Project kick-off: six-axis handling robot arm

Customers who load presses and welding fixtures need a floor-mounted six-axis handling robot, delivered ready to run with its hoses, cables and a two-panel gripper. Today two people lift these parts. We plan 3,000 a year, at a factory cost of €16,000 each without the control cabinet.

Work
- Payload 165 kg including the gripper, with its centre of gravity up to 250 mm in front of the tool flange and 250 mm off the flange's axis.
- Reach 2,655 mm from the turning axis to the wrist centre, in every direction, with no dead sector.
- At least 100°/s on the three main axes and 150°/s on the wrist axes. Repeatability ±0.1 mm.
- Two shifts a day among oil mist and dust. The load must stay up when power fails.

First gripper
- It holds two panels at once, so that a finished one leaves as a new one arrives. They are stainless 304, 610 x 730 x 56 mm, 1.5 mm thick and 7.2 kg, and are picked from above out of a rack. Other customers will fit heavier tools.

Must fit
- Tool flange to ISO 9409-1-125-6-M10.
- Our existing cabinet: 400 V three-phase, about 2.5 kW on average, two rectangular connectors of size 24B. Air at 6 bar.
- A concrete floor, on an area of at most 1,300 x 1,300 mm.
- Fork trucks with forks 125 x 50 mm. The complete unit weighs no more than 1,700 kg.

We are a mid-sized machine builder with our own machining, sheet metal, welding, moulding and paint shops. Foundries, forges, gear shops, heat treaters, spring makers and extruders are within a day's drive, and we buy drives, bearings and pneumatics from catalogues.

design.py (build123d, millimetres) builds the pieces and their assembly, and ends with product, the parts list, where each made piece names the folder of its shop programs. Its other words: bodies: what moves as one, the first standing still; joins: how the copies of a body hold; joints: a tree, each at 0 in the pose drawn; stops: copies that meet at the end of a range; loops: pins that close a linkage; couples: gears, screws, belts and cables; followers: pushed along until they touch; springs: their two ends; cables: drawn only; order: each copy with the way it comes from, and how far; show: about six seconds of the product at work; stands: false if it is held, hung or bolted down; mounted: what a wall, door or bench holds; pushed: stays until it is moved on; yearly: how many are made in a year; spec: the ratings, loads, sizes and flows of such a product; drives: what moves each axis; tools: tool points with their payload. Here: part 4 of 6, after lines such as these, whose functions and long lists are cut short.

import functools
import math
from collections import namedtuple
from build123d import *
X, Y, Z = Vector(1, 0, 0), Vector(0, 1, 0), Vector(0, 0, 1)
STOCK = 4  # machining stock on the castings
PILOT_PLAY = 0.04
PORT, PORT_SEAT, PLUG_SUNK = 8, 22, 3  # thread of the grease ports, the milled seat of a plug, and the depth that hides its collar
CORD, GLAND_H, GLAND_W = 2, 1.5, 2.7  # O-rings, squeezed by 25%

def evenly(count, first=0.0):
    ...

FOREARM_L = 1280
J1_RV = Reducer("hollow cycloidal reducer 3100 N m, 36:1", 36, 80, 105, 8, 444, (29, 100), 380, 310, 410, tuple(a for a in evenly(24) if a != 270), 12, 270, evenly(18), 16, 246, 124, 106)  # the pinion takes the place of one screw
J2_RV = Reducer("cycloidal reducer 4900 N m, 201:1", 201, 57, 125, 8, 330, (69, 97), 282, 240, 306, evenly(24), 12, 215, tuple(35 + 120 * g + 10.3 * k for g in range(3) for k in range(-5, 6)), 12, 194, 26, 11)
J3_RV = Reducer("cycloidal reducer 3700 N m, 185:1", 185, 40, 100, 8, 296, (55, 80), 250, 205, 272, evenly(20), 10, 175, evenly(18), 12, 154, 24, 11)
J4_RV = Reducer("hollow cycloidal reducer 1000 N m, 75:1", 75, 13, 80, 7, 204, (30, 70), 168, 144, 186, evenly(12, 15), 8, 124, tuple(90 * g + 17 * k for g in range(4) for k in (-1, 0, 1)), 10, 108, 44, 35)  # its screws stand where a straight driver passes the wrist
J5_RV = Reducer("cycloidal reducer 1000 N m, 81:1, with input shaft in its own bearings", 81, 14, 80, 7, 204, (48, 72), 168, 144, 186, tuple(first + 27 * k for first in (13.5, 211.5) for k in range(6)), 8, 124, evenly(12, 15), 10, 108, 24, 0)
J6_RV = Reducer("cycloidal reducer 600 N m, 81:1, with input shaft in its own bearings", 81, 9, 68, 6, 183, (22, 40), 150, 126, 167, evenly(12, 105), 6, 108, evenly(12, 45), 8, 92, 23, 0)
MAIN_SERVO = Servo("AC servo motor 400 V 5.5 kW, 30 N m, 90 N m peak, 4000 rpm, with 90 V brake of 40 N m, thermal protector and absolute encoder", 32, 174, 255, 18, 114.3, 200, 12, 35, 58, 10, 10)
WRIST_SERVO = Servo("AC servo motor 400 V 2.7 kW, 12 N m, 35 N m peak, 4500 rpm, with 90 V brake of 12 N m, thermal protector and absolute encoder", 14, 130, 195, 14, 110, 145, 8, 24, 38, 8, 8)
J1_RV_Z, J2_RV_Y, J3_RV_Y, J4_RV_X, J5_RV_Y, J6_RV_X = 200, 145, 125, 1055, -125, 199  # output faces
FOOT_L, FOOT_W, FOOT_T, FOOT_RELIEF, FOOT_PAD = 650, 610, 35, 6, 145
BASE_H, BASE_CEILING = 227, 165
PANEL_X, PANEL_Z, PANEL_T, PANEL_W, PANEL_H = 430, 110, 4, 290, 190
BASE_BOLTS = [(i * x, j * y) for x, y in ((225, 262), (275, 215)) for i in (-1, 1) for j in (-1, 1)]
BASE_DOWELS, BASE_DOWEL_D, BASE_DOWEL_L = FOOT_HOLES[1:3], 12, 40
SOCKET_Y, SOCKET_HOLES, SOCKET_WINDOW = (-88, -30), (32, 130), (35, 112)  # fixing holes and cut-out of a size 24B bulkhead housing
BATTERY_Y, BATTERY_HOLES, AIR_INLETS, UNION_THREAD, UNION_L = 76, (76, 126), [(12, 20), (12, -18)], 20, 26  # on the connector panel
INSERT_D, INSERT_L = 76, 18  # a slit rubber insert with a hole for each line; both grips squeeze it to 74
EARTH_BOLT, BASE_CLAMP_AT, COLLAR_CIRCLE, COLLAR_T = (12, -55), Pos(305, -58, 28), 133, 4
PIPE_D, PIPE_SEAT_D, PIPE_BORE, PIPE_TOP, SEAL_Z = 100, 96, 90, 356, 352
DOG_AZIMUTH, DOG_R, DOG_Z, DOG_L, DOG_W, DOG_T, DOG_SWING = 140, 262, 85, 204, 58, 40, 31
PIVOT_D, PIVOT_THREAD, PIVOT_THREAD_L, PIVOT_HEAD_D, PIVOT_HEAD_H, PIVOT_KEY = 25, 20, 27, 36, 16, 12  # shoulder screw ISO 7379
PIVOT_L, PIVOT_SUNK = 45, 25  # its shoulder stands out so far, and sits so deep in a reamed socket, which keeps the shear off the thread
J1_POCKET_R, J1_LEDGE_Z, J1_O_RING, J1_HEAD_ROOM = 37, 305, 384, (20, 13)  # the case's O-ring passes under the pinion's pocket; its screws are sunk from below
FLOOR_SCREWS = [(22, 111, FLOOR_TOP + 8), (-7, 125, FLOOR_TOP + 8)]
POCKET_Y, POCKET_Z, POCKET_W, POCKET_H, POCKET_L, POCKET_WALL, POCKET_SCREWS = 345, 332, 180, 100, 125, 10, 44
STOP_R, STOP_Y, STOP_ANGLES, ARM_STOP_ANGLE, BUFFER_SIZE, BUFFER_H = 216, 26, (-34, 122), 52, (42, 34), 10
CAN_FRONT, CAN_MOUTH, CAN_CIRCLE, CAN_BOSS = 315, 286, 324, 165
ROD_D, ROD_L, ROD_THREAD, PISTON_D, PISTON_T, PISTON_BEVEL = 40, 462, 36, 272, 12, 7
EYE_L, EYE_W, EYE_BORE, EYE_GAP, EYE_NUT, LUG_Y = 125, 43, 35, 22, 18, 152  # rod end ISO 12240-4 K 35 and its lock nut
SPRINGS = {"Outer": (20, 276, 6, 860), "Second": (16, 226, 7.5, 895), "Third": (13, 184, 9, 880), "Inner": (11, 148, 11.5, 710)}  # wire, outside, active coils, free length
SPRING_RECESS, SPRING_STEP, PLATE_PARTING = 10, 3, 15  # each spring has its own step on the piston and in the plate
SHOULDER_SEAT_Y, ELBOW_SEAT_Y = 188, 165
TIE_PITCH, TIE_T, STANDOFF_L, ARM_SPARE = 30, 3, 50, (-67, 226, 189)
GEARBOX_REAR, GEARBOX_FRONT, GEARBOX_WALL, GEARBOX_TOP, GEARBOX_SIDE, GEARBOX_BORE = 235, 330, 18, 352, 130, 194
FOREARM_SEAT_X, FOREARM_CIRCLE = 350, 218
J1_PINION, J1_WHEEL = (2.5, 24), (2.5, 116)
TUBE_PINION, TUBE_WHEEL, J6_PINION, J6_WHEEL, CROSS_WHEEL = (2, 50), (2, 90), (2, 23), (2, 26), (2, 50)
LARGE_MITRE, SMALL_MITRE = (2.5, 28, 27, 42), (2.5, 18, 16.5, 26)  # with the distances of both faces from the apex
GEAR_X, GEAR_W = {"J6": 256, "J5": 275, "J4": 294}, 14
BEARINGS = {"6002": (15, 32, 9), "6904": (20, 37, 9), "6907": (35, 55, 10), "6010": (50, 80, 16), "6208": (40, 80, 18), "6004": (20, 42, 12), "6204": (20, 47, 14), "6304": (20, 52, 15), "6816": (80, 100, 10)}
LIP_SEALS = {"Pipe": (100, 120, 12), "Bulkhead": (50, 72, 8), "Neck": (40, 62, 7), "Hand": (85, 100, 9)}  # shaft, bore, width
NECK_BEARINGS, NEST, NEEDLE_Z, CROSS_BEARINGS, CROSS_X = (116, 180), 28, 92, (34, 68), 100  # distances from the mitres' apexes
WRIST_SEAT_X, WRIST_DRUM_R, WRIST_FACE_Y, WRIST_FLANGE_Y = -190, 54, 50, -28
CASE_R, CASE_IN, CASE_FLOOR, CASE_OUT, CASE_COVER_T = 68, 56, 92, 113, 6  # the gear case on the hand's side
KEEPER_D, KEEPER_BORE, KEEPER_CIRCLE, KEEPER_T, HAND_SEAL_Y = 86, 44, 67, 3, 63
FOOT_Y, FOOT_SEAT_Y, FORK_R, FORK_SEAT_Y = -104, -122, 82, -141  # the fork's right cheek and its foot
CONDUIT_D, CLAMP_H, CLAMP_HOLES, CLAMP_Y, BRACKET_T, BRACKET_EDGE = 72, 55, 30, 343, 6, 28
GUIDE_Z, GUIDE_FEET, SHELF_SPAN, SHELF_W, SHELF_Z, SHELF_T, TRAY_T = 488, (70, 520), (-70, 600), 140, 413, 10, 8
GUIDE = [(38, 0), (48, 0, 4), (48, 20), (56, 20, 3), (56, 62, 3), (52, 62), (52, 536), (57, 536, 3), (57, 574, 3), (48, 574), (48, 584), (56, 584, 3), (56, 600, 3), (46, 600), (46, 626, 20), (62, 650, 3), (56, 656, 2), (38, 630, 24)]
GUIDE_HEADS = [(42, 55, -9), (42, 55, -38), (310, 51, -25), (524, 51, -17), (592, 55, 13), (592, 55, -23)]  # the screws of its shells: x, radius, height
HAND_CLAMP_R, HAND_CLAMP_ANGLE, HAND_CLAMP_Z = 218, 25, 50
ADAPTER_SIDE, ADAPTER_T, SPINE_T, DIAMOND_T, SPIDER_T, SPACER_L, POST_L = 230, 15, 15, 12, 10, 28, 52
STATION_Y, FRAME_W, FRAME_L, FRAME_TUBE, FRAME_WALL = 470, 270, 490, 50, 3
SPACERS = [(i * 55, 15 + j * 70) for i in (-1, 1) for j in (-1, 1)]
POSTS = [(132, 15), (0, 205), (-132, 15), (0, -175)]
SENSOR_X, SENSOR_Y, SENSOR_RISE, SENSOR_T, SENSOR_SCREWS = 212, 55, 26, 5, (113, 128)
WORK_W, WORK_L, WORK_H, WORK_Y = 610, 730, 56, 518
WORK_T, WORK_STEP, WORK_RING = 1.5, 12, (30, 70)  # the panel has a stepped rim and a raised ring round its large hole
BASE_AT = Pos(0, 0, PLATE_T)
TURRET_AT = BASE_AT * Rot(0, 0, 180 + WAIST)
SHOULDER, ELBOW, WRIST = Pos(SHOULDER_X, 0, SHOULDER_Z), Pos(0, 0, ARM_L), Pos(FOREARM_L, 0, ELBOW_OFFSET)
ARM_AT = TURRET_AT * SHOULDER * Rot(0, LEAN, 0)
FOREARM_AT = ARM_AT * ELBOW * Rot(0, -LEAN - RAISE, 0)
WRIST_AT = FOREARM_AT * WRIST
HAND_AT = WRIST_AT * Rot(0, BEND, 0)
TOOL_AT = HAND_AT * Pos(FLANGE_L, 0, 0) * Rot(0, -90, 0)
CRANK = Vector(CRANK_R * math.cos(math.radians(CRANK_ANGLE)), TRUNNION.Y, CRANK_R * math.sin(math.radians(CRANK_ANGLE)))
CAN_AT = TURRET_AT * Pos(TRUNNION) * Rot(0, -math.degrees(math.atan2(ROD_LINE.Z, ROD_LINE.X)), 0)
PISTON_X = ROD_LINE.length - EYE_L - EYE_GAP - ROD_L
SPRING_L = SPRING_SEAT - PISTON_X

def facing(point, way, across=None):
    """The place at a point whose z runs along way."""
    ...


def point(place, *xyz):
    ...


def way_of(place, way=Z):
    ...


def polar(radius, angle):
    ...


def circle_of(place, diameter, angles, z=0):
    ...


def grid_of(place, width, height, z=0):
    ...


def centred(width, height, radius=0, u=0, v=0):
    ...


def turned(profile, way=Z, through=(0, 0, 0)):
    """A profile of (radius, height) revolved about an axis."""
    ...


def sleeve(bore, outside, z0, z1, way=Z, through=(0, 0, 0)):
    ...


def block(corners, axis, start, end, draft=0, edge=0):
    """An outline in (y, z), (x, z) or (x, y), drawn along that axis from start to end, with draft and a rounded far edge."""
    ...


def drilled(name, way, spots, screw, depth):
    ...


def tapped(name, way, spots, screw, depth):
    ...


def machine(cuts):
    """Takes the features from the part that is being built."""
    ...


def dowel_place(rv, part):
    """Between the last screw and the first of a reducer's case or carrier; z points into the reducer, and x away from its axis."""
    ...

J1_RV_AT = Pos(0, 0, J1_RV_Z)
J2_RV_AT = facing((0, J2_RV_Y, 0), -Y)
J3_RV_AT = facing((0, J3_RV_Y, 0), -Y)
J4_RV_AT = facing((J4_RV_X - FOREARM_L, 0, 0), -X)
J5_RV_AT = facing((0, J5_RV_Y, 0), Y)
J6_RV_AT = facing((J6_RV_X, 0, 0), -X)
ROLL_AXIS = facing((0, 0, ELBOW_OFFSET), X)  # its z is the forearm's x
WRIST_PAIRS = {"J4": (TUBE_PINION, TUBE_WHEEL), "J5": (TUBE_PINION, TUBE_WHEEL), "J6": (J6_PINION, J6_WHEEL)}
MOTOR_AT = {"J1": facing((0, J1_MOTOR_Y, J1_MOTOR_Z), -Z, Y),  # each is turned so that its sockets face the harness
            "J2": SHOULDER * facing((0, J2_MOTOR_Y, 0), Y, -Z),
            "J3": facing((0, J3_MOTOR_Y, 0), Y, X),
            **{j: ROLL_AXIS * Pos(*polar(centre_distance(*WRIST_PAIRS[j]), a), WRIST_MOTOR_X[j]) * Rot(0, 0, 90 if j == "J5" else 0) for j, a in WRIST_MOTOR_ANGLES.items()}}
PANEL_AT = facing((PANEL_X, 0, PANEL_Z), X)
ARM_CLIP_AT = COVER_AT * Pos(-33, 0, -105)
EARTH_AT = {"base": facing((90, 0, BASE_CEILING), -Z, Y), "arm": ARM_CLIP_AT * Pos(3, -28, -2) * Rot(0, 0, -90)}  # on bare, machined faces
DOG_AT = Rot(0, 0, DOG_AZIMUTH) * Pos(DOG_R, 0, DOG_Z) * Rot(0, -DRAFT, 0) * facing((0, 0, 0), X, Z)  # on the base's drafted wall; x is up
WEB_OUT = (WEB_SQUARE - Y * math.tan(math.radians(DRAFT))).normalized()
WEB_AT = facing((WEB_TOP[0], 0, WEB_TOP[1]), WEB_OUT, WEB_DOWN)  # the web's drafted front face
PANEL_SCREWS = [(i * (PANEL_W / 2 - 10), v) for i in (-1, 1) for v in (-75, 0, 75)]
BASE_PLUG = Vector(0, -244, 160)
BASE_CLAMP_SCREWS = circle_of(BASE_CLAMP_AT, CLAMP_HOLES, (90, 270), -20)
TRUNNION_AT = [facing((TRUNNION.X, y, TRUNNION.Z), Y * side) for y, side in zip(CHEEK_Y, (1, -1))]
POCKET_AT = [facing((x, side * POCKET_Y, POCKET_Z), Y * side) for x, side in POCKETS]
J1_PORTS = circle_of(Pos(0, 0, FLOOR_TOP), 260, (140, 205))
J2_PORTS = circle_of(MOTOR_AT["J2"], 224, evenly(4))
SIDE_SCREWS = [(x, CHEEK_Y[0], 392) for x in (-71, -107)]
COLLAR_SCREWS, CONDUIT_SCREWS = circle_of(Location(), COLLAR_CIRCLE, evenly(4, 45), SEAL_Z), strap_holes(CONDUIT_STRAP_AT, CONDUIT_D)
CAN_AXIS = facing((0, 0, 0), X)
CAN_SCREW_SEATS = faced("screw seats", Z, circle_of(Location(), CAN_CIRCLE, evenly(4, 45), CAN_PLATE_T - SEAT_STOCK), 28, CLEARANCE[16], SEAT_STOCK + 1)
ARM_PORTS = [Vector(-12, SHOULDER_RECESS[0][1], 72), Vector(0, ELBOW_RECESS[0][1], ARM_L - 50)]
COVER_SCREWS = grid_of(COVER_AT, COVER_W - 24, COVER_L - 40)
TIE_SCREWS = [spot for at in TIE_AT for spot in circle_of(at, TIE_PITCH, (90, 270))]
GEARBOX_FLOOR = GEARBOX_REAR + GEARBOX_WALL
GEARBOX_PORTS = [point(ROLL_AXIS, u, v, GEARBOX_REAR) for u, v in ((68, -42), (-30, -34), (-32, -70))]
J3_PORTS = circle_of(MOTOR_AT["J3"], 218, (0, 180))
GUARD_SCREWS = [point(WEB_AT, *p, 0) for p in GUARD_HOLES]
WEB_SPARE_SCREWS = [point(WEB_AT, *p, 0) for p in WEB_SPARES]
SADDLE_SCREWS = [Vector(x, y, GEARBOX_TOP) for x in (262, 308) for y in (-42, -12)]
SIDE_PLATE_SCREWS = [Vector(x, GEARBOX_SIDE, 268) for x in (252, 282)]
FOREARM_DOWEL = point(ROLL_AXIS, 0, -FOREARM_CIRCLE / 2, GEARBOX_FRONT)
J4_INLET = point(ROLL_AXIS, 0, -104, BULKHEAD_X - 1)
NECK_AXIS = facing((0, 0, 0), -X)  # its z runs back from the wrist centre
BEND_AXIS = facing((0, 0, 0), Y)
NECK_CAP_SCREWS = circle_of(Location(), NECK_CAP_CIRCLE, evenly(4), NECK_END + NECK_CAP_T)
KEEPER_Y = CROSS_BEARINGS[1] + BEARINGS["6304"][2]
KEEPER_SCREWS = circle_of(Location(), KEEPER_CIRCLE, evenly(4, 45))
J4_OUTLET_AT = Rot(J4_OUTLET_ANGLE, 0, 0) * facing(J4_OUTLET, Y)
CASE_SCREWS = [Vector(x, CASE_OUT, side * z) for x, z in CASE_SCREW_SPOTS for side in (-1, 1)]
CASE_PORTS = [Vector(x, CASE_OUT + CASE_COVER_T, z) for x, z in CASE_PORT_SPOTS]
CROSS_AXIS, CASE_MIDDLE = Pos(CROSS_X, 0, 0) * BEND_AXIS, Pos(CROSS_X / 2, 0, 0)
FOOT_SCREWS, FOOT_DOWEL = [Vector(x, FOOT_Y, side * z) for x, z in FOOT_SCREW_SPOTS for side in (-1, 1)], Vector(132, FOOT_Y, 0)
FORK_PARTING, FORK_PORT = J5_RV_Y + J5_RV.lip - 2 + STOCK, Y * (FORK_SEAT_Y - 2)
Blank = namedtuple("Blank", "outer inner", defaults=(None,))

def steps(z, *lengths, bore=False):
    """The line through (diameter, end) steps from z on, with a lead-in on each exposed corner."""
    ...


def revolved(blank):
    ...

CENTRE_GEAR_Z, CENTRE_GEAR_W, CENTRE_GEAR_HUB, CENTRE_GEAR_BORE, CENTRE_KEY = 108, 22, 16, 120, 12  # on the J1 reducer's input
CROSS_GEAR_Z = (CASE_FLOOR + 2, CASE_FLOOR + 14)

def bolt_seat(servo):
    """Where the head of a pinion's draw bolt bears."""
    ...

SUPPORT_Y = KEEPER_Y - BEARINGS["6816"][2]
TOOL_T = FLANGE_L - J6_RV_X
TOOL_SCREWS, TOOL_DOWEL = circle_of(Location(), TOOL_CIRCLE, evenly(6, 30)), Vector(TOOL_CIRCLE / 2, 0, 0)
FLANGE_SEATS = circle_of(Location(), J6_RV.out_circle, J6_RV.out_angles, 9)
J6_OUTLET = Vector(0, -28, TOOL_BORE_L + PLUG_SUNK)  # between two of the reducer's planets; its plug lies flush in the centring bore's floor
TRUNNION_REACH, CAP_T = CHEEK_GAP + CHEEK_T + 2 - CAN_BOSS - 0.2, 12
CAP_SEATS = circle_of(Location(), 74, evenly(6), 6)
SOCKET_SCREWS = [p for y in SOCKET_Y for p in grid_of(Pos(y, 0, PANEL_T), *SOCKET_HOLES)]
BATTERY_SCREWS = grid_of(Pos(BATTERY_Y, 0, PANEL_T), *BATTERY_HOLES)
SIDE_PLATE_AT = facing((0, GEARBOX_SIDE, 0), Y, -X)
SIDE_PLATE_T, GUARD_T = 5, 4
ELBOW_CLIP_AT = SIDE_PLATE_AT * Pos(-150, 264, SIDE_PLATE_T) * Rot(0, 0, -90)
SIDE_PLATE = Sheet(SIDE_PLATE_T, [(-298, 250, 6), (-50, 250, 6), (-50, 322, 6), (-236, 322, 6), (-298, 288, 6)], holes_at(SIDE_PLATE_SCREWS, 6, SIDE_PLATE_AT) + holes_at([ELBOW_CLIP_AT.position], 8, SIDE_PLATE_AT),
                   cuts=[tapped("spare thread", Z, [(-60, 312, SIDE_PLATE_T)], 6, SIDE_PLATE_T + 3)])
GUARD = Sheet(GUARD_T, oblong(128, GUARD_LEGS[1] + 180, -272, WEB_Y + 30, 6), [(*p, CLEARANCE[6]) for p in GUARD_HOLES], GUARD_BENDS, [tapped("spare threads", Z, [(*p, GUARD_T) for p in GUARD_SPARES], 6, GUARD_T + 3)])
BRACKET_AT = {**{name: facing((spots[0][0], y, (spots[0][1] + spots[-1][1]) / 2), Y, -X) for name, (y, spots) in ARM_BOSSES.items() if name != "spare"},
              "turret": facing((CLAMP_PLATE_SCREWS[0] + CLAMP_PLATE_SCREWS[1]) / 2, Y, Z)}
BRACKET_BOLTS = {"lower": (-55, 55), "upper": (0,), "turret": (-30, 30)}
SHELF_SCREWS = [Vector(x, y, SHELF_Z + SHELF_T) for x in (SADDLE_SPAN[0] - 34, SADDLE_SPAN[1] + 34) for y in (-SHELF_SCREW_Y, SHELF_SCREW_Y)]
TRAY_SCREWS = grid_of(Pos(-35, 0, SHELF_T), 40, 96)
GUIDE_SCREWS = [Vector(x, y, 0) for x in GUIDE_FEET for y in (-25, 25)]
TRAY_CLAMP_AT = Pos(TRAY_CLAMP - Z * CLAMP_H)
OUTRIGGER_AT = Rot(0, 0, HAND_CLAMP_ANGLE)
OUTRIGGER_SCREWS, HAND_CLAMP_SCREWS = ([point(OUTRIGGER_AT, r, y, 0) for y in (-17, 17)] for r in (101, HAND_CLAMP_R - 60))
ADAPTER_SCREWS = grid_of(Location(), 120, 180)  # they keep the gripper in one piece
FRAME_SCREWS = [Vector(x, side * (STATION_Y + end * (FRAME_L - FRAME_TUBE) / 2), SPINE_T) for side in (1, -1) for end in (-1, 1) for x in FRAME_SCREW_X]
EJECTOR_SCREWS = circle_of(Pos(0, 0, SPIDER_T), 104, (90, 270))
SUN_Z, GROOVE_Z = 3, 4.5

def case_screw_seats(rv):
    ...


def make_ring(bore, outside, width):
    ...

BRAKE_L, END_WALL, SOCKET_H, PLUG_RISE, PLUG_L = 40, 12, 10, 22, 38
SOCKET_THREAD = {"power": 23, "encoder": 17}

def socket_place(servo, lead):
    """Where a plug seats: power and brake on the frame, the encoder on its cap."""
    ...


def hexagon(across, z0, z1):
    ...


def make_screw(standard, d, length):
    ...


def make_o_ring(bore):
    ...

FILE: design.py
def make_shoulder_screw():
    with BuildPart() as screw:
        add(revolved(Blank(steps(-PIVOT_SUNK - PIVOT_THREAD_L, (PIVOT_THREAD, -PIVOT_SUNK), (PIVOT_D - PILOT_PLAY, PIVOT_L), (PIVOT_HEAD_D, PIVOT_L + PIVOT_HEAD_H)))))
        add(hexagon(PIVOT_KEY, PIVOT_L + 6, PIVOT_L + PIVOT_HEAD_H), mode=Mode.SUBTRACT)
    return screw.part


def make_standoff():
    with BuildPart() as standoff:
        add([hexagon(10, 0, STANDOFF_L), sleeve(0, 6, -9, 0)])
        machine([tapped("top", Z, [Z * STANDOFF_L], 6, 12)])
    return standoff.part


def make_air_union():
    with BuildPart() as union:  # a push-in socket for 10 mm hose at each end
        add([sleeve(0, UNION_THREAD, -UNION_L, 0), hexagon(24, 0, 6), sleeve(0, 17, 6, 18)])
        add(sleeve(0, 8, -UNION_L, 18), mode=Mode.SUBTRACT)
    return union.part


RING_TERMINAL_HOLE = 6.4  # hole in the ring
RING_TERMINAL_B = 12  # ring's outer diameter
RING_TERMINAL_T = 1  # ring thickness
RING_TERMINAL_F = 13  # from the stud's axis to the sleeve
RING_TERMINAL_H = 13.5  # sleeve length
RING_TERMINAL_BARREL = 5.6  # barrel's outer diameter; its bore is BARREL - 2 T
RING_TERMINAL_BARRELL = 6.2  # barrel length
RING_TERMINAL_SLEEVE = 6.7  # sleeve diameter before crimping


def make_ring_terminal_terminal():
    with BuildPart() as terminal:
        with BuildSketch():
            Circle(RING_TERMINAL_B / 2)
            with Locations((RING_TERMINAL_F / 2 - 0.1, 0)):
                Rectangle(RING_TERMINAL_F - 0.2, 0.85 * RING_TERMINAL_BARREL)  # the neck, which runs into the barrel
            Circle(RING_TERMINAL_HOLE / 2, mode=Mode.SUBTRACT)
        extrude(amount=RING_TERMINAL_T)
        with BuildSketch(Plane.YZ.offset(RING_TERMINAL_F - 0.8)):
            with Locations((0, RING_TERMINAL_BARREL / 2)):
                Circle(RING_TERMINAL_BARREL / 2)
                Circle(RING_TERMINAL_BARREL / 2 - RING_TERMINAL_T, mode=Mode.SUBTRACT)
        extrude(amount=RING_TERMINAL_BARRELL)
    return terminal.part


def make_ring_terminal_sleeve():
    with BuildPart() as sleeve:
        with BuildSketch(Plane.YZ.offset(RING_TERMINAL_F)):
            with Locations((0, RING_TERMINAL_BARREL / 2)):
                Circle(RING_TERMINAL_SLEEVE / 2)
                Circle(RING_TERMINAL_BARREL / 2 + 0.03, mode=Mode.SUBTRACT)
        extrude(amount=RING_TERMINAL_H)
        fillet(sleeve.edges().filter_by(GeomType.CIRCLE).group_by(Axis.X)[-1].sort_by(SortBy.RADIUS)[-1], 0.2)
    return sleeve.part


@functools.cache
def make_bearing_ring(size, ring):
    """The row of balls is drawn as a bead on the inner ring."""
    bore, outside, width = BEARINGS[size]
    pitch, depth = (bore + outside) / 2, (outside - bore) / 2
    with BuildPart() as race:
        add(sleeve(bore, pitch - 0.36 * depth, 0, width) if ring == "inner" else sleeve(pitch + 0.36 * depth, outside, 0, width))
        with Locations((0, 0, width / 2)):
            Torus(pitch / 2, 0.29 * depth + 0.01 * (ring == "outer"), mode=Mode.ADD if ring == "inner" else Mode.SUBTRACT)
    return race.part


EYE_BOLT_D = 20  # thread, major diameter
EYE_BOLT_PITCH = 2.5  # thread pitch
EYE_BOLT_L = 30  # thread length below the collar
EYE_BOLT_COLLAR = 40  # collar diameter
EYE_BOLT_E = 14  # collar height
EYE_BOLT_OUTER = 72  # ring, outer diameter
EYE_BOLT_INNER = 40  # ring, inner diameter
EYE_BOLT_H = 71  # from the seat to the ring's top


def make_eye_bolt_bolt():
    wire = (EYE_BOLT_OUTER - EYE_BOLT_INNER) / 2
    middle = EYE_BOLT_H - EYE_BOLT_OUTER / 2
    with BuildPart() as bolt:
        Cylinder(EYE_BOLT_D / 2, EYE_BOLT_L, align=(Align.CENTER, Align.CENTER, Align.MAX))
        chamfer(bolt.faces().sort_by(Axis.Z)[0].edges(), EYE_BOLT_PITCH * 0.6)
        # the collar rises as a cone into the ring
        Cylinder(EYE_BOLT_COLLAR / 2, 0.45 * EYE_BOLT_E, align=(Align.CENTER, Align.CENTER, Align.MIN))
        with Locations((0, 0, 0.45 * EYE_BOLT_E)):
            Cone(0.49 * EYE_BOLT_COLLAR, 0.28 * wire, 0.55 * EYE_BOLT_E, align=(Align.CENTER, Align.CENTER, Align.MIN))
        with Locations(Location((0, 0, middle), (90, 0, 0))):
            Torus(EYE_BOLT_OUTER / 2 - wire / 2, wire / 2)
    return bolt.part


def make_lip_seal(name):
    """Its open side, up, faces the grease; the case is 0.3 over its bore."""
    shaft, bore, w = LIP_SEALS[name]
    r, h = shaft / 2, (bore + 0.3 - shaft) / 2
    ring = [(0.93, 0), (1, 0.1), (1, 0.9), (0.93, 1), (0.76, 1), (0.72, 0.95), (0.72, 0.28)]
    # the lip touches the shaft at 0.72 of the width: steep (45 deg) on the oil side, shallow (25 deg) on the air side
    lip = [(0.3, 0.28), (0.25, 0.42), (0.3, 0.56), (0.3, 0.76), (0.36, 0.8), (0.36, 0.88), (0.3, 0.95), (0.23, 0.95), (0, 0.72), (0.205, 0.28), (0.22, 0)]
    with BuildPart() as seal:
        with BuildSketch(Plane.XZ):
            with BuildLine():
                Polyline(*[(r + a * h, b * w) for a, b in ring], *[(r + a * w, b * w) for a, b in lip], close=True)
            make_face()
            with Locations((r + 0.34 * w, 0.66 * w)):
                Circle(0.07 * w)  # the garter spring, in its groove, a little to the air side of the edge
        revolve(axis=Axis.Z)
    return seal.part


def make_buffer():
    with BuildPart() as buffer:
        add([block(centred(*BUFFER_SIZE, 3), "z", 0, BUFFER_H, edge=1), sleeve(0, 8, -14, 0)])
    return buffer.part


def make_rod_end():
    with BuildPart() as eye:  # its shank lies along -x
        add([sleeve(0, 82, -14, 14, Y), turned([(0, 30), (13, 30), (13.5, 48), (25, 62), (25, EYE_L), (0, EYE_L)], -X)])
        add([sleeve(0, 47.05, -20, 20, Y), sleeve(0, ROD_THREAD, EYE_L - 56, EYE_L, -X), sleeve(0, ROD_THREAD + 0.5, EYE_L - 4, EYE_L, -X)], mode=Mode.SUBTRACT)
    return eye.part


def make_panel_unit(holes, width, height):
    """A flanged box on the connector panel: a heavy-duty connector with its hood, or the battery box."""
    with BuildPart() as unit:
        add([block(centred(holes[0] + 12, holes[1] + 12, 4), "z", 0, 4), block(centred(width, holes[1] - 12, 6), "z", 4, 28), block(centred(width + 2, holes[1] - 10, 7), "z", 28, height, 3, 5)])
        machine([drilled("flange", Z, grid_of(Location(), *holes, 4), 4, 5)])
    return unit.part


CLAMP_THREADS = tapped("foot", -Z, circle_of(Location(), CLAMP_HOLES, (90, 270)), 8, 14)
GUIDE_THREADS = tapped("feet", -Z, [p + Z * (SHELF_Z + SHELF_T - GUIDE_Z) for p in GUIDE_SCREWS], 8, 17)
HAND_CLAMP_THREADS = tapped("foot", -Z, [point(OUTRIGGER_AT.inverse(), p) + Z * BRACKET_T for p in HAND_CLAMP_SCREWS], 8, 18)
SWIVEL_AT = Pos(HAND_CLAMP_R, 0, HAND_CLAMP_Z) * Rot(0, -14, 0)
SWIVEL_PIVOT_X, SWIVEL_EAR, SWIVEL_SEAM = 59, (53, 62), 45  # the seat of the clamp's sunk screw; the ears that join the sleeve's halves, and their angle


@functools.cache
def make_conduit_clamp():
    r = CONDUIT_D / 2 + 1
    with BuildPart() as clamp:
        add([block(centred(36, 50, 4), "z", 0, 30), turned([(r, -20), (r + 12, -20, 3), (r + 12, 20, 3), (r, 20)], X, (0, 0, CLAMP_H)), block(centred(112, 18, 4, 0, CLAMP_H), "x", -14, 14)])
        add(sleeve(0, 2 * r, -30, 30, X, (0, 0, CLAMP_H)), mode=Mode.SUBTRACT)
        machine([CLAMP_THREADS])
    return clamp.part


def make_retract_unit():
    with BuildPart() as guide:
        add(turned(GUIDE, X))
        add([block(centred(34, 76, 5, x), "z", SHELF_Z + SHELF_T - GUIDE_Z, -24) for x in GUIDE_FEET])
        add([facing((x, side * math.sqrt(r * r - z * z), z), (0, side * math.sqrt(r * r - z * z), z)) * make_screw("ISO4762", 6, 6) for x, r, z in GUIDE_HEADS for side in (-1, 1)])
        add(sleeve(0, 2 * GUIDE[0][0], 0, 600, X), mode=Mode.SUBTRACT)
        machine([GUIDE_THREADS])
    return guide.part


def make_hand_clamp():
    with BuildPart() as clamp:
        add([SWIVEL_AT * turned([(48, -15), (68, -15, 6), (68, 15, 6), (48, 15)]), block(centred(22, 58, 4, HAND_CLAMP_R - 60), "z", BRACKET_T, HAND_CLAMP_Z - 10), SWIVEL_AT * block(centred(26, 156, 5), "z", -11, 11)])
        add([SWIVEL_AT * sleeve(0, 100, -16, 30), SWIVEL_AT * sleeve(0, 19, SWIVEL_PIVOT_X, 70, X)], mode=Mode.SUBTRACT)
        add(SWIVEL_AT * facing(X * SWIVEL_PIVOT_X, X) * make_screw("ISO4762", 8, 6))
        machine([HAND_CLAMP_THREADS])
    return clamp.part


def make_swivel_sleeve():
    r = CONDUIT_D / 2 + 2
    with BuildPart() as swivel:
        add(turned([(r, -14), (50, -14), (50, 18), (45, 22), (46, 66), (53, 68), (53, 74), (r + 2, 74)]))
        for side in (-1, 1):
            ear = Rot(0, 0, SWIVEL_SEAM) * facing((6, side * SWIVEL_EAR[0], SWIVEL_EAR[1]), X)
            add([ear * block(centred(18, 18, 3), "z", -12, 0), ear * make_screw("ISO4762", 4, 6)])
    return swivel.part


STEM_TOP, STEM_NECK, EJECTOR_SIZE = 46, 20, (64, 84, 36)


def make_cup_stem():
    with BuildPart() as stem:  # bulkhead stem with a push-in socket for 12 mm hose
        add([turned([(0, -STEM_NECK - 8), (7, -STEM_NECK - 8), (7, STEM_TOP), (0, STEM_TOP)]), hexagon(22, -STEM_NECK, 0)])
        add(sleeve(0, 6, -40, 60), mode=Mode.SUBTRACT)
    return stem.part


def make_cup(reach):
    top, fold = -STEM_NECK - 8, (reach - STEM_NECK - 8) / 3
    outside = [(14, top), (28, top - fold), (17, top - 2 * fold), (30, -reach)]
    with BuildPart() as cup:
        add(turned([(7, -STEM_NECK), (14, -STEM_NECK), *outside, *((r - 7, z) for r, z in outside[::-1])]))
    return cup.part


def make_ejector():
    with BuildPart() as ejector:
        add([block(centred(*EJECTOR_SIZE[:2], 5), "z", 0, EJECTOR_SIZE[2], edge=2), block(centred(24, 120, 5), "z", 0, 6)])
        add([block(centred(16, 44, 2, x), "z", EJECTOR_SIZE[2], EJECTOR_SIZE[2] + 11, edge=1) for x in (-12, 12)])  # supply and blow-off valves
        machine([drilled("feet", Z, [p + Z * (6 - SPIDER_T) for p in EJECTOR_SCREWS], 6, 7)])
    return ejector.part


def make_sensor():
    with BuildPart() as sensor:
        add([sleeve(0, 18, -52, 20), hexagon(24, 0, 4), sleeve(0, 13, 20, 40)])
    return sensor.part


def make_workpiece():
    with BuildPart() as dish:
        for wall, mode in ((0, Mode.ADD), (WORK_T, Mode.SUBTRACT)):
            for back, top in ((wall, -WORK_STEP), (wall + WORK_STEP, 0)):
                add(block(centred(WORK_W - 2 * back, WORK_L - 2 * back, 100 - back), "z", -WORK_H, top - wall, edge=7 - wall), mode=mode)
            add(Pos(*WORK_RING, -wall) * turned([(0, -WORK_T), (102, -WORK_T), (92, 5), (0, 5)]), mode=mode)
        with Locations(WORK_RING):
            Hole(55)
        with Locations((18, -185), (-178, 17)):
            Hole(36)
    return dish.part


# ======== where everything stands
def in_mesh(driver, driver_teeth, place, teeth):
    """A gear's place, turned so that its teeth enter the spaces of the one it meets."""
    def bearing(of, toward):
        seen = point(of.inverse(), point(toward, Z))
        return math.degrees(math.atan2(seen.Y, seen.X))
    return place * Rot(0, 0, bearing(place, driver) + (180 + bearing(driver, place) * driver_teeth) / teeth)


def keyed_to(shaft, place):
    return facing(place.position, way_of(place), way_of(shaft, X))


FRAMES = {"base": BASE_AT, "turret": TURRET_AT, "arm": ARM_AT, "forearm": FOREARM_AT, "wrist": WRIST_AT, "hand": HAND_AT, "tool": TOOL_AT, "can": CAN_AT}
Drive = namedtuple("Drive", "rv at on moves servo motor_on plug_turns")
DRIVES = {"J1": Drive(J1_RV, TURRET_AT * J1_RV_AT, "base", "turret", MAIN_SERVO, "turret", (0, -40)),
          "J2": Drive(J2_RV, TURRET_AT * SHOULDER * J2_RV_AT, "turret", "arm", MAIN_SERVO, "turret", (-90, -90)),
          "J3": Drive(J3_RV, FOREARM_AT * J3_RV_AT, "arm", "forearm", MAIN_SERVO, "forearm", (45, 45)),
          "J4": Drive(J4_RV, WRIST_AT * J4_RV_AT, "forearm", "wrist", WRIST_SERVO, "forearm", (-150, 180)),
          "J5": Drive(J5_RV, WRIST_AT * J5_RV_AT, "wrist", "hand", WRIST_SERVO, "forearm", (150, 180)),
          "J6": Drive(J6_RV, HAND_AT * J6_RV_AT, "hand", "tool", WRIST_SERVO, "forearm", (30, 30))}
CARRIER_AT = {"J1": BASE_AT * J1_RV_AT, "J2": ARM_AT * J2_RV_AT, "J3": ARM_AT * ELBOW * J3_RV_AT, "J4": DRIVES["J4"].at, "J5": HAND_AT * J5_RV_AT, "J6": DRIVES["J6"].at}
CASE_TURNS = ("J1", "J3")  # here the carrier stands and the case moves
MAIN_AXES, WRIST_AXES = ("J1", "J2", "J3"), ("J4", "J5", "J6")
MOTORS = {j: FRAMES[d.motor_on] * MOTOR_AT[j] for j, d in DRIVES.items()}
PLUG_AT = {(j, lead): MOTORS[j] * socket_place(d.servo, lead) * Rot(0, 0, turn) for j, d in DRIVES.items() for lead, turn in zip(SOCKET_THREAD, d.plug_turns)}
ROLL = FOREARM_AT * ROLL_AXIS
NECK = WRIST_AT * NECK_AXIS
CENTRE_GEAR_AT = CARRIER_AT["J1"] * Pos(0, 0, CENTRE_GEAR_Z)

ROTOR_AT = {**MOTORS, "J1": in_mesh(CENTRE_GEAR_AT * Rot(180, 0, 0), J1_WHEEL[1], MOTORS["J1"], J1_PINION[1]), **{j: in_mesh(ROLL, wheel[1], MOTORS[j], pinion[1]) for j, (pinion, wheel) in WRIST_PAIRS.items()}}
J5_WHEEL_AT = in_mesh(NECK, LARGE_MITRE[1], WRIST_AT * facing((0, 0, 0), -Y), LARGE_MITRE[1])
BEND_SHAFT_AT = in_mesh(NECK, SMALL_MITRE[1], WRIST_AT * BEND_AXIS, SMALL_MITRE[1])
CROSS_SHAFT_AT = in_mesh(BEND_SHAFT_AT, CROSS_WHEEL[1], HAND_AT * CROSS_AXIS, CROSS_WHEEL[1])
OUTPUT_MITRE_AT = in_mesh(CROSS_SHAFT_AT, SMALL_MITRE[1], HAND_AT * facing((CROSS_X, 0, 0), X), SMALL_MITRE[1])
INPUT_AT = {j: keyed_to(shaft, CARRIER_AT[j]) for j, shaft in zip(DRIVES, (CENTRE_GEAR_AT, MOTORS["J2"], MOTORS["J3"], ROLL, J5_WHEEL_AT, OUTPUT_MITRE_AT))}
CROSS_SHAFTS = {"bend shaft": BEND_SHAFT_AT, "cross shaft": CROSS_SHAFT_AT}
KEEPER_AT = {"wrist": WRIST_AT * BEND_AXIS * Pos(0, 0, KEEPER_Y), "hand": HAND_AT * CROSS_AXIS * Pos(0, 0, KEEPER_Y)}
GEAR_WASHER, FOREARM_WASHER, EARTH_WASHER = (6.6, 22, 2), (13, 24, 2.5), (6.4, 11, 0.7)
GEAR_ENDS = {**{body: at * Pos(0, 0, CROSS_GEAR_Z[1]) for body, at in CROSS_SHAFTS.items()},  # where a washer and a screw clamp a gear on its spline
             "J5 input": J5_WHEEL_AT * facing(Z * LARGE_MITRE[2], -Z), "J6 input": OUTPUT_MITRE_AT * facing(Z * SMALL_MITRE[2], -Z)}
FOREARM_SEATS = circle_of(Location(), FOREARM_CIRCLE, evenly(12, 15), FOREARM_SEAT_X)
EARTH_POINTS = [*((body, FRAMES[body] * at) for body, at in EARTH_AT.items()), ("base", BASE_AT * PANEL_AT * facing(EARTH_BOLT, -Z))]
EARTH_STACK = EARTH_WASHER[2] + RING_TERMINAL_T
DOG_LIES = BASE_AT * DOG_AT * Rot(0, 0, DOG_SWING)
# Locating pins: the copy that each is pressed into, its body and its place, with z into that copy; beside a pilot stands a diamond pin, which only clocks
DIAMOND_PINS = {f"{j} reducer {part}-1": (body, at * dowel_place(d.rv, part)) for j, d in DRIVES.items()
                for part, at, body in zip(("case", "carrier"), (d.at, CARRIER_AT[j]), (d.moves, d.on) if j in CASE_TURNS else (d.on, d.moves))}
DIAMOND_PINS["Elbow housing-1"] = ("forearm", FOREARM_AT * facing(FOREARM_DOWEL, -X, Z))
FOOT_DOWEL_AT, BASE_PIN_AT = HAND_AT * facing(FOOT_DOWEL, Y), BASE_AT * facing(BASE_DOWELS[1], -Z, Vector(BASE_DOWELS[1]) - Vector(BASE_DOWELS[0]))
DOWELS = {**DIAMOND_PINS, "Hand housing-1": ("hand", FOOT_DOWEL_AT)}
CAN_LINE = CAN_AT * CAN_AXIS
PIN_AT = ARM_AT * facing((CRANK.X, 0, CRANK.Z), Y)
BRACKET_ON = {"lower": "arm", "upper": "arm", "turret": "turret"}
CLAMP_AT = {**{name: FRAMES[BRACKET_ON[name]] * at * facing((BRACKET_EDGE, 0, CLAMP_Y - at.position.Y), X, Y) for name, at in BRACKET_AT.items()}, "tray": FOREARM_AT * TRAY_CLAMP_AT}
SPINE_Z = -ADAPTER_T - SPINE_T
DIAMOND_Z = SPINE_Z - SPACER_L - DIAMOND_T
SPIDER_Z = DIAMOND_Z - POST_L - SPIDER_T
STATIONS = [Rot(0, 0, a) * Pos(0, STATION_Y, 0) for a in (0, 180)]
SENSOR_FEET = [Pos(0, side * (STATION_Y + SENSOR_Y), DIAMOND_Z + DIAMOND_T) for side in (1, -1)]


def at_stations(spots, z, stations=STATIONS):
    return [TOOL_AT * station * Pos(*tuple(spot)[:2], z) for station in stations for spot in spots]


def frame_tubes(turns, reach):
    return [at * Rot(0, 0, a) * Pos(0, (reach - FRAME_TUBE) / 2, 0) for at in at_stations([(0, 0)], FRAME_TUBE / 2 - ADAPTER_T) for a in turns]


# Ball bearings: place, the copy that seats the outer ring and its body, the copy that carries the inner ring and its body
BEARING_SEATS = {
    "6002": [(ROLL * Pos(0, 0, GEARBOX_FLOOR - 9), "Elbow housing-1", "forearm", "J6 gear-1", "J6 shaft")],
    "6904": [(ROLL * Pos(0, 0, GEAR_X["J5"]), "J5 gear-1", "J5 shaft", "J6 gear-1", "J6 shaft")],
    "6907": [(ROLL * Pos(0, 0, GEAR_X["J4"]), "J4 gear-1", "J4 input", "J5 gear-1", "J5 shaft")],
    "6010": [(ROLL * Pos(0, 0, GEARBOX_FRONT - 6), "Forearm-1", "forearm", "J4 gear-1", "J4 input")],
    "6208": [(NECK * Pos(0, 0, z), "Wrist housing-1", "wrist", "J5 mitre pinion-1", "J5 shaft") for z in NECK_BEARINGS],
    "6004": [(NECK * Pos(0, 0, NEST), "J5 mitre pinion-1", "J5 shaft", "J6 mitre pinion-1", "J6 shaft")],
    **{size: [(BEND_SHAFT_AT * Pos(0, 0, z), "Wrist trunnion-1", "wrist", "J6 mitre shaft-1", "bend shaft"), (CROSS_SHAFT_AT * Pos(0, 0, z), "Hand housing-1", "hand", "J6 mitre shaft-2", "cross shaft")]
       for size, z in zip(("6204", "6304"), CROSS_BEARINGS)},
    "6816": [(WRIST_AT * BEND_AXIS * Pos(0, 0, SUPPORT_Y), "Hand housing-1", "hand", "Wrist trunnion-1", "wrist")]}


# O-rings by bore: the seat's name, the body and the place. The carriers' faces, the forearm's flange, the neck cap,
# the wrist's trunnion and the gear cover have no room for one and close metal to metal on flange sealant, which isn't drawn
O_RINGS = {**{round(servo.pilot): [(f"{j} motor", d.motor_on, MOTORS[j] * Pos(0, 0, GLAND_H / 2)) for j, d in DRIVES.items() if d.servo is servo] for servo in (MAIN_SERVO, WRIST_SERVO)},
           **{round(rv.body_d - 2 * GLAND_H): [(f"{j} reducer", d.moves if j in CASE_TURNS else d.on, d.at * Pos(0, 0, d.rv.flange[1] + GROOVE_Z)) for j, d in DRIVES.items() if d.rv.body_d == rv.body_d] for rv in (J2_RV, J3_RV, J4_RV, J6_RV)},
           J1_O_RING: [("J1 reducer", "turret", DRIVES["J1"].at * Pos(0, 0, J1_RV.flange[1] - GLAND_H / 2))]}


def o_rings(bore):
    return [at * make_o_ring(bore) for _, _, at in O_RINGS[bore]]


def spring(name):
    wire, outside = SPRINGS[name][:2]
    return CAN_LINE * Pos(0, 0, PISTON_X + SPRING_STEP * list(SPRINGS).index(name)) * make_ring(outside - 2 * wire, outside, SPRING_L)


def rings(size, ring):
    return [seat[0] * make_bearing_ring(size, ring) for seat in BEARING_SEATS[size]]


Screws = namedtuple("Screws", "standard d length seats")


def screwed(d, length, *sets, standard="ISO4762"):
    """Each set is a body, a frame, the way the heads face and the spots where they bear."""
    return Screws(standard, d, length, [(body, frame * facing(spot, way)) for body, frame, way, spots in sets for spot in spots])


def on(body, way, spots, lift=0):
    return body, FRAMES[body], way, [Vector(spot) + way * lift for spot in spots]


def case_screws(joint, length):
    rv, at, fixed, moving = DRIVES[joint][:4]
    return screwed(rv.case_screw, length, (moving if joint in CASE_TURNS else fixed, at, -Z, case_screw_seats(rv)))


def carrier_screws(joint, length, grip):
    rv, _, fixed, moving = DRIVES[joint][:4]
    return screwed(rv.out_screw, length, (fixed if joint in CASE_TURNS else moving, CARRIER_AT[joint], -Z, circle_of(Location(), rv.out_circle, rv.out_angles, -grip)))


def motor_screws(joints, length):
    servo = DRIVES[joints[0]].servo
    return screwed(servo.screw, length, *[(DRIVES[j].motor_on, MOTORS[j], -Z, circle_of(Location(), servo.circle, evenly(4, 45), -servo.flange)) for j in joints])


# Class 12.9 in the joints, 8.8 elsewhere; all that go into tapped holes are set with a thread locker, which also seals them.
SCREWS = {
    "Base screw": screwed(20, 65, on("base", Z, BASE_BOLTS, FOOT_T + 3)),
    "Panel screw": screwed(6, 16, ("base", BASE_AT * PANEL_AT, Z, [(*p, PANEL_T) for p in PANEL_SCREWS])),
    "Socket screw": screwed(4, 8, ("base", BASE_AT * PANEL_AT, Z, [p + Z * 4 for p in SOCKET_SCREWS + BATTERY_SCREWS])),
    "J1 carrier screw": carrier_screws("J1", 60, J1_RV_Z - BASE_CEILING),
    "J1 case screw": case_screws("J1", 80),
    "J2 case screw": case_screws("J2", 50),
    "J2 carrier screw": carrier_screws("J2", 60, SHOULDER_SEAT_Y - J2_RV_Y),
    "J3 case screw": case_screws("J3", 40),
    "J3 carrier screw": carrier_screws("J3", 55, ELBOW_SEAT_Y - J3_RV_Y),
    "J4 case screw": case_screws("J4", 60),
    "J4 carrier screw": carrier_screws("J4", 50, FOREARM_L + WRIST_SEAT_X - J4_RV_X),
    "J5 case screw": case_screws("J5", 40),
    "J5 carrier screw": carrier_screws("J5", 30, J5_RV_Y - FORK_SEAT_Y),
    "Fork screw": screwed(10, 35, on("hand", -Y, FOOT_SCREWS, FOOT_Y - FOOT_SEAT_Y)),
    "J6 case screw": case_screws("J6", 30),
    "J6 carrier screw": carrier_screws("J6", 20, TOOL_T - FLANGE_SEATS[0].Z),
    "Main motor screw": motor_screws(MAIN_AXES, 30),
    "Wrist motor screw": motor_screws(WRIST_AXES, 22),
    "J1 draw bolt": screwed(MAIN_SERVO.bolt, 30, ("J1 rotor", ROTOR_AT["J1"], Z, [Z * bolt_seat(MAIN_SERVO)])),
    "J2 draw bolt": screwed(10, 120, ("J2 rotor", INPUT_AT["J2"], -Z, [Z * SUN_Z])),
    "J3 draw bolt": screwed(10, 90, ("J3 rotor", INPUT_AT["J3"], -Z, [Z * SUN_Z])),
    "Wrist draw bolt": screwed(WRIST_SERVO.bolt, 25, *[(f"{j} rotor", ROTOR_AT[j], Z, [Z * bolt_seat(WRIST_SERVO)]) for j in WRIST_AXES]),
    "Pocket screw": screwed(16, 35, *[("turret", TURRET_AT * at, Z, circle_of(Location(), POCKET_SCREWS, (0, 180), POCKET_WALL)) for at in POCKET_AT]),
    "Trunnion screw": screwed(8, 20, *[("turret", TURRET_AT * at * Pos(0, 0, 2), Z, CAP_SEATS) for at in TRUNNION_AT]),
    "Strap screw": screwed(8, 16, on("turret", Z, CONDUIT_SCREWS, 3), on("arm", Y, [ARM_CLIP_AT.position], 3)),
    "Clip bolt": screwed(8, 20, on("forearm", Y, [ELBOW_CLIP_AT.position], 3)),
    "Collar screw": screwed(5, 12, on("turret", Z, COLLAR_SCREWS, COLLAR_T)),
    "Base clamp screw": screwed(8, 30, on("base", -Z, BASE_CLAMP_SCREWS), standard="ISO7380"),
    "Earth screw": screwed(6, 12, *[(body, at, Z, [Z * EARTH_STACK]) for body, at in EARTH_POINTS[:2]]),
    "Earth bolt": screwed(6, 16, (*EARTH_POINTS[2], Z, [Z * EARTH_STACK])),
    "Tie screw": screwed(6, 12, on("arm", Y, TIE_SCREWS, TIE_T)),
    "Blanking screw": screwed(6, 8, *[("turret", TURRET_AT * at, Z, [Z * (CAP_T + 2)]) for at in TRUNNION_AT], on("arm", Y, [ARM_SPARE]), on("forearm", WEB_OUT, WEB_SPARE_SCREWS),  # they close spare threads
                              *[("forearm", FOREARM_AT * at, Z, sheet.cuts[0].spots) for at, sheet in ((WEB_AT, GUARD), (SIDE_PLATE_AT, SIDE_PLATE))]),
    "Cheek screw": screwed(12, 16, on("turret", Y, SIDE_SCREWS)),  # they close two spare threads
    "Floor screw": screwed(10, 10, on("turret", Z, FLOOR_SCREWS)),  # they close two spare threads
    "Can screw": screwed(16, 55, ("can", CAN_LINE * Pos(0, 0, CAN_FRONT), Z, CAN_SCREW_SEATS.spots)),
    "Forearm screw": screwed(12, 40, ("forearm", ROLL, Z, [p + Z * FOREARM_WASHER[2] for p in FOREARM_SEATS])),  # with thread sealant
    "Cover screw": screwed(6, 12, on("arm", Y, COVER_SCREWS, 3), on("forearm", WEB_OUT, GUARD_SCREWS, GUARD_T), on("forearm", Y, SIDE_PLATE_SCREWS, SIDE_PLATE_T)),
    "Gear cover screw": screwed(5, 16, on("hand", Y, CASE_SCREWS, CASE_COVER_T)),
    "Neck cap screw": screwed(5, 12, ("wrist", NECK, Z, NECK_CAP_SCREWS)),
    "Wrist trunnion screw": screwed(6, 45, ("wrist", KEEPER_AT["wrist"], Z, [p + Z * KEEPER_T for p in KEEPER_SCREWS])),
    "Case keeper screw": screwed(6, 12, ("hand", KEEPER_AT["hand"], Z, [p + Z * KEEPER_T for p in KEEPER_SCREWS])),
    "Gear screw": screwed(6, 12, *[(body, at, Z, [Z * GEAR_WASHER[2]]) for body, at in GEAR_ENDS.items()], standard="ISO7380"),
    "Grease plug": screwed(PORT, 8, on("base", -Y, [BASE_PLUG]), on("turret", Z, J1_PORTS), on("turret", -Y, J2_PORTS, STOCK), on("arm", Y, ARM_PORTS), on("forearm", -Y, J3_PORTS, STOCK), on("forearm", -X, GEARBOX_PORTS, STOCK),
                           on("forearm", -Z, [J4_INLET]), on("wrist", way_of(J4_OUTLET_AT), [J4_OUTLET_AT.position]), on("hand", -Y, [FORK_PORT]), on("hand", Y, CASE_PORTS), on("tool", -Z, [J6_OUTLET]), standard="DIN908"),
    "Bracket bolt": screwed(12, 20, *[(BRACKET_ON[n], FRAMES[BRACKET_ON[n]] * at, Z, [(0, y, BRACKET_T) for y in BRACKET_BOLTS[n]]) for n, at in BRACKET_AT.items()], standard="ISO4017"),
    "Clamp screw": screwed(8, 16, *[(body, CLAMP_AT[n], -Z, [p - Z * BRACKET_T for p in CLAMP_THREADS.spots]) for n, body in BRACKET_ON.items()]),
    "Tray clamp screw": screwed(8, 20, ("forearm", CLAMP_AT["tray"], -Z, [p - Z * TRAY_T for p in CLAMP_THREADS.spots])),
    "Saddle screw": screwed(10, 20, on("forearm", Z, SADDLE_SCREWS, BRACKET_T)),
    "Shelf screw": screwed(8, 30, on("forearm", Z, SHELF_SCREWS)),
    "Tray screw": screwed(8, 16, on("forearm", Z, TRAY_SCREWS, SHELF_Z + TRAY_T)),
    "Guide screw": screwed(8, 20, on("forearm", -Z, GUIDE_SCREWS, -SHELF_Z)),
    "Tool screw": screwed(10, 45, on("tool", -Z, TOOL_SCREWS, -SPINE_Z)),
    "Adapter screw": screwed(8, 30, on("tool", -Z, ADAPTER_SCREWS, -SPINE_Z)),
    "Outrigger screw": screwed(8, 16, on("tool", Z, OUTRIGGER_SCREWS, BRACKET_T)),
    "Hand clamp screw": screwed(8, 20, on("tool", -Z, HAND_CLAMP_SCREWS)),
    "Frame screw": screwed(10, 16, on("tool", Z, FRAME_SCREWS, SPINE_Z + FRAME_WALL)),
    "Spacer screw": screwed(8, 55, *[("tool", at, Z, [(0, 0, 0)]) for at in at_stations(SPACERS, -ADAPTER_T)]),
    "Post screw": screwed(8, 25, *[("tool", at, -Z, [(0, 0, 0)]) for at in at_stations(POSTS, SPIDER_Z)]),
    "Ejector screw": screwed(6, 16, *[("tool", at, Z, [(0, 0, 6)]) for at in at_stations(EJECTOR_SCREWS, SPIDER_Z + SPIDER_T)]),
    "Sensor screw": screwed(6, 12, *[("tool", TOOL_AT * at, Z, [(x, 0, SENSOR_T) for x in SENSOR_SCREWS]) for at in SENSOR_FEET])}


def screws(name):
    return [at * make_screw(*SCREWS[name][:3]) for _, at in SCREWS[name].seats]


# ======== cables; a way is a list of (body, point), a run a list of [body, point, direction]
def via(body, *spots, at=Location()):
    return [(body, point(FRAMES[body] * at, *spot)) for spot in spots]


def directions(way):
    return [(b - a).normalized() for (_, a), (_, b) in zip(way, way[1:])]


def laid(way, radius):
    """A run of straights and bends inside the corners of a way."""
    ways = directions(way)
    backs = [0, *(radius * math.tan(math.radians(a.get_angle(b)) / 2) for a, b in zip(ways, ways[1:])), 0]
    room = [min(1, ((b - a).length - 2) / max(p + q, 1)) for (_, a), (_, b), p, q in zip(way, way[1:], backs, backs[1:])]
    run = [[*way[0], ways[0]]]
    for (body, corner), a, b, back, *fits in zip(way[1:], ways, ways[1:], backs[1:], room, room[1:]):
        run += [[body, corner - a * back * min(fits), a], [body, corner + b * back * min(fits), b]]
    return run + [[*way[-1], ways[-1]]]


def flowing(start, way, end):
    """A run that bends freely through the points of a way, from one run to another."""
    spots = [start[-1][1], *(spot for _, spot in way), end[0][1]]
    return start + [[body, b, ((b - a) / (b - a).length ** 2 + (c - b) / (c - b).length ** 2).normalized()] for (body, b), a, c in zip(way, spots, spots[2:])] + end


def straight(body, place, start, end, way=X):
    return [[body, point(place, way * s), way_of(place, way * math.copysign(1, end - start))] for s in (start, end)]


def beside(run, offset):
    """The run of one cable in a bundle: it keeps its place round every bend."""
    shifted, before = [], run[0][2]
    for body, spot, way in run:
        offset, before = offset - (before + way) * (offset.dot(way) / (1 + before.dot(way))), way
        shifted.append([body, spot + offset, way])
    return shifted


def backward(run):
    return [[body, spot, -way] for body, spot, way in run[::-1]]


def cable(d, finish, run):
    return {"d": d, "finish": finish, "through": run}


def in_pipe(*line):
    return way_of(TURRET_AT, Vector(polar(*LINES[line][1:])))


def make_cable_insert():
    with BuildPart() as insert:
        add(revolved(Blank(steps(0, (INSERT_D, INSERT_L)))))
        for d, radius, angle in LINES.values():
            with Locations(polar(radius, angle)):
                Hole(d / 2)
    return insert.part


def from_panel(connector, pin, seat):
    """From a contact of a base connector round the loop and up the pipe."""
    return straight("base", BASE_AT * PANEL_AT * Pos(SOCKET_Y[connector] + 14 * (pin % 2) - 7, 18 * (pin // 2 - 2), 0), PANEL_T, -20, Z) + backward(beside(PIPE_RUN, seat))


def to_plug(joint, lead, start=()):
    body, plug = DRIVES[joint].motor_on, PLUG_AT[joint, lead]
    return laid([*start, *via(body, *BRANCHES[joint])] + [(body, point(plug, PLUG_L + s, 0, PLUG_RISE)) for s in (50, 0)], BRANCH_R)


def motor_cable(joint, lead):
    k, signal = list(DRIVES).index(joint), lead == "encoder"
    seat = in_pipe(joint, lead)
    trunk = [] if joint in ("J1", "J2") else beside(TRUNK[:-1] + (ELBOW_SLEEVE[:-2] if joint in WRIST_AXES else ELBOW_SLEEVE + FRONT_SLEEVE), seat)[1:]
    start = []
    if joint in WRIST_AXES:  # these leave the sleeve just past the elbow's clip, which takes J3's pull off their plugs
        body, spot, way = trunk.pop()
        start = [(body, spot), (body, spot + way * BRANCH_R)]
    return cable(LINES[joint, lead][0], "black rubber", from_panel(signal, k, seat) + trunk + to_plug(joint, lead, start))


def tool_line(number, air):
    """Air hose or control cable of one gripper station, from the base through the conduit to the ejector."""
    k, side, line = 2 * number + air, 1 if air else -1, (number, "air" if air else "control")
    seat = in_pipe(*line)
    inside = beside(CONDUIT, way_of(TURRET_AT, Vector(0, *polar(15, CONDUIT_SEATS[k]))))
    deck = beside(laid(via("turret", (0, 0, PIPE_MOUTH), (0, 0, 540), (-98, -50, 384), (-190, -60, 384)), 58), seat)[1:]  # it dips under the balancer
    station = via("tool", *TOOL_WAYS[number], (side * 20, -EJECTOR_SIZE[1] / 2 - 70, PORT_Z), (side * 20, -EJECTOR_SIZE[1] / 2, PORT_Z), at=STATIONS[number])
    last = laid([("tool", inside[-1][1]), ("tool", inside[-1][1] + inside[-1][2] * (125 + 6 * side)), *station], 60)[1:]
    first = straight("base", BASE_AT * PANEL_AT * Pos(*AIR_INLETS[number], PANEL_T), -UNION_L, -UNION_L - 6, Z) + backward(beside(PIPE_RUN, seat)) if air else from_panel(1, 8 + number, seat)
    return cable(LINES[line][0], HOSE if air else "white plastic", first + deck + inside + last)


def earth_lead(number):
    """From the power connector's earth contact to a ring terminal on the base, the lower arm or the panel."""
    body, at = EARTH_POINTS[number]
    terminal = at * Pos(RING_TERMINAL_F + RING_TERMINAL_H, 0, EARTH_WASHER[2] + RING_TERMINAL_BARREL / 2)
    contact = via("base", (SOCKET_Y[0], -50, PANEL_T), (SOCKET_Y[0], -50, -30), at=PANEL_AT)
    if body == "arm":
        seat = in_pipe("arm", "earth")
        return cable(EARTH_D, EARTH, laid(contact, 0) + backward(beside(PIPE_RUN, seat)) + beside(TRUNK[:len(SHOULDER_RUN) + len(SHOULDER_SLACK) + 4], seat)[1:] + straight(body, terminal, 10, 0))
    beside_clamp = via("base", (40, -50, -90), (70, -30, -220), at=PANEL_AT) if number == 0 else []
    return cable(EARTH_D, EARTH, laid(contact + beside_clamp + [(body, point(terminal, *spot)) for spot in ((36, 0, 60), (36, 0, 0), (0, 0, 0))], 18))


def cup_hose(station, x, y):
    side, (port, *corners) = math.copysign(1, x), HOSE_WAYS[y > 0]
    spots = [(EJECTOR_SIZE[0] / 2, port, PORT_Z), (62, port, PORT_Z), *corners, (abs(x), y, HOSE_TOP), (abs(x), y, SPIDER_Z + STEM_TOP)]
    return cable(12, HOSE, laid(via("tool", *((side * u, v, w) for u, v, w in spots), at=station), 50))


HOSE, SLEEVE, EARTH = "#1478c8 plastic", "#7c7e80 plastic", "#9cc020 plastic"
PIPE_MOUTH, PORT_Z, HOSE_TOP, EARTH_D, BRANCH_R = 378, -100, -36, 5, 45
# The lines that pass J1: diameter, and radius and angle of the seat in the inserts
LINES = {("J3", "power"): (12, 0, 0), ("J3", "encoder"): (7, 14, 0), ("arm", "earth"): (EARTH_D, 14, 45),
         **{(j, lead): (d, 14, 90 * k + turn) for k, j in enumerate(WRIST_AXES, 1) for lead, d, turn in (("power", 9, 0), ("encoder", 7, 45))},
         **{(number, kind): (d, 27, 160 + 50 * number + turn) for number in (0, 1) for kind, d, turn in (("control", 6, 0), ("air", 10, 25))},
         ("J1", "power"): (12, 27, 270), ("J1", "encoder"): (7, 27, 300), ("J2", "power"): (12, 27, 330), ("J2", "encoder"): (7, 27, 0)}
BASE_LOOP = [(0, 0), (0, 150), (-150, 150), (-150, -80), (120, -80)]  # J1 twists 1.2 m of harness between its grips, 160 degrees a metre

PIPE_RUN = laid(via("turret", (0, 0, PIPE_MOUTH)) + via("base", *((x, y, BASE_CLAMP_AT.position.Z + CLAMP_H) for x, y in BASE_LOOP)) + via("base", (-90, 0, CLAMP_H), (21, 0, CLAMP_H), at=BASE_CLAMP_AT), 72)
PIPE_RUN = straight("turret", TURRET_AT, PIPE_MOUTH, PIPE_TOP, Z) + PIPE_RUN[1:]
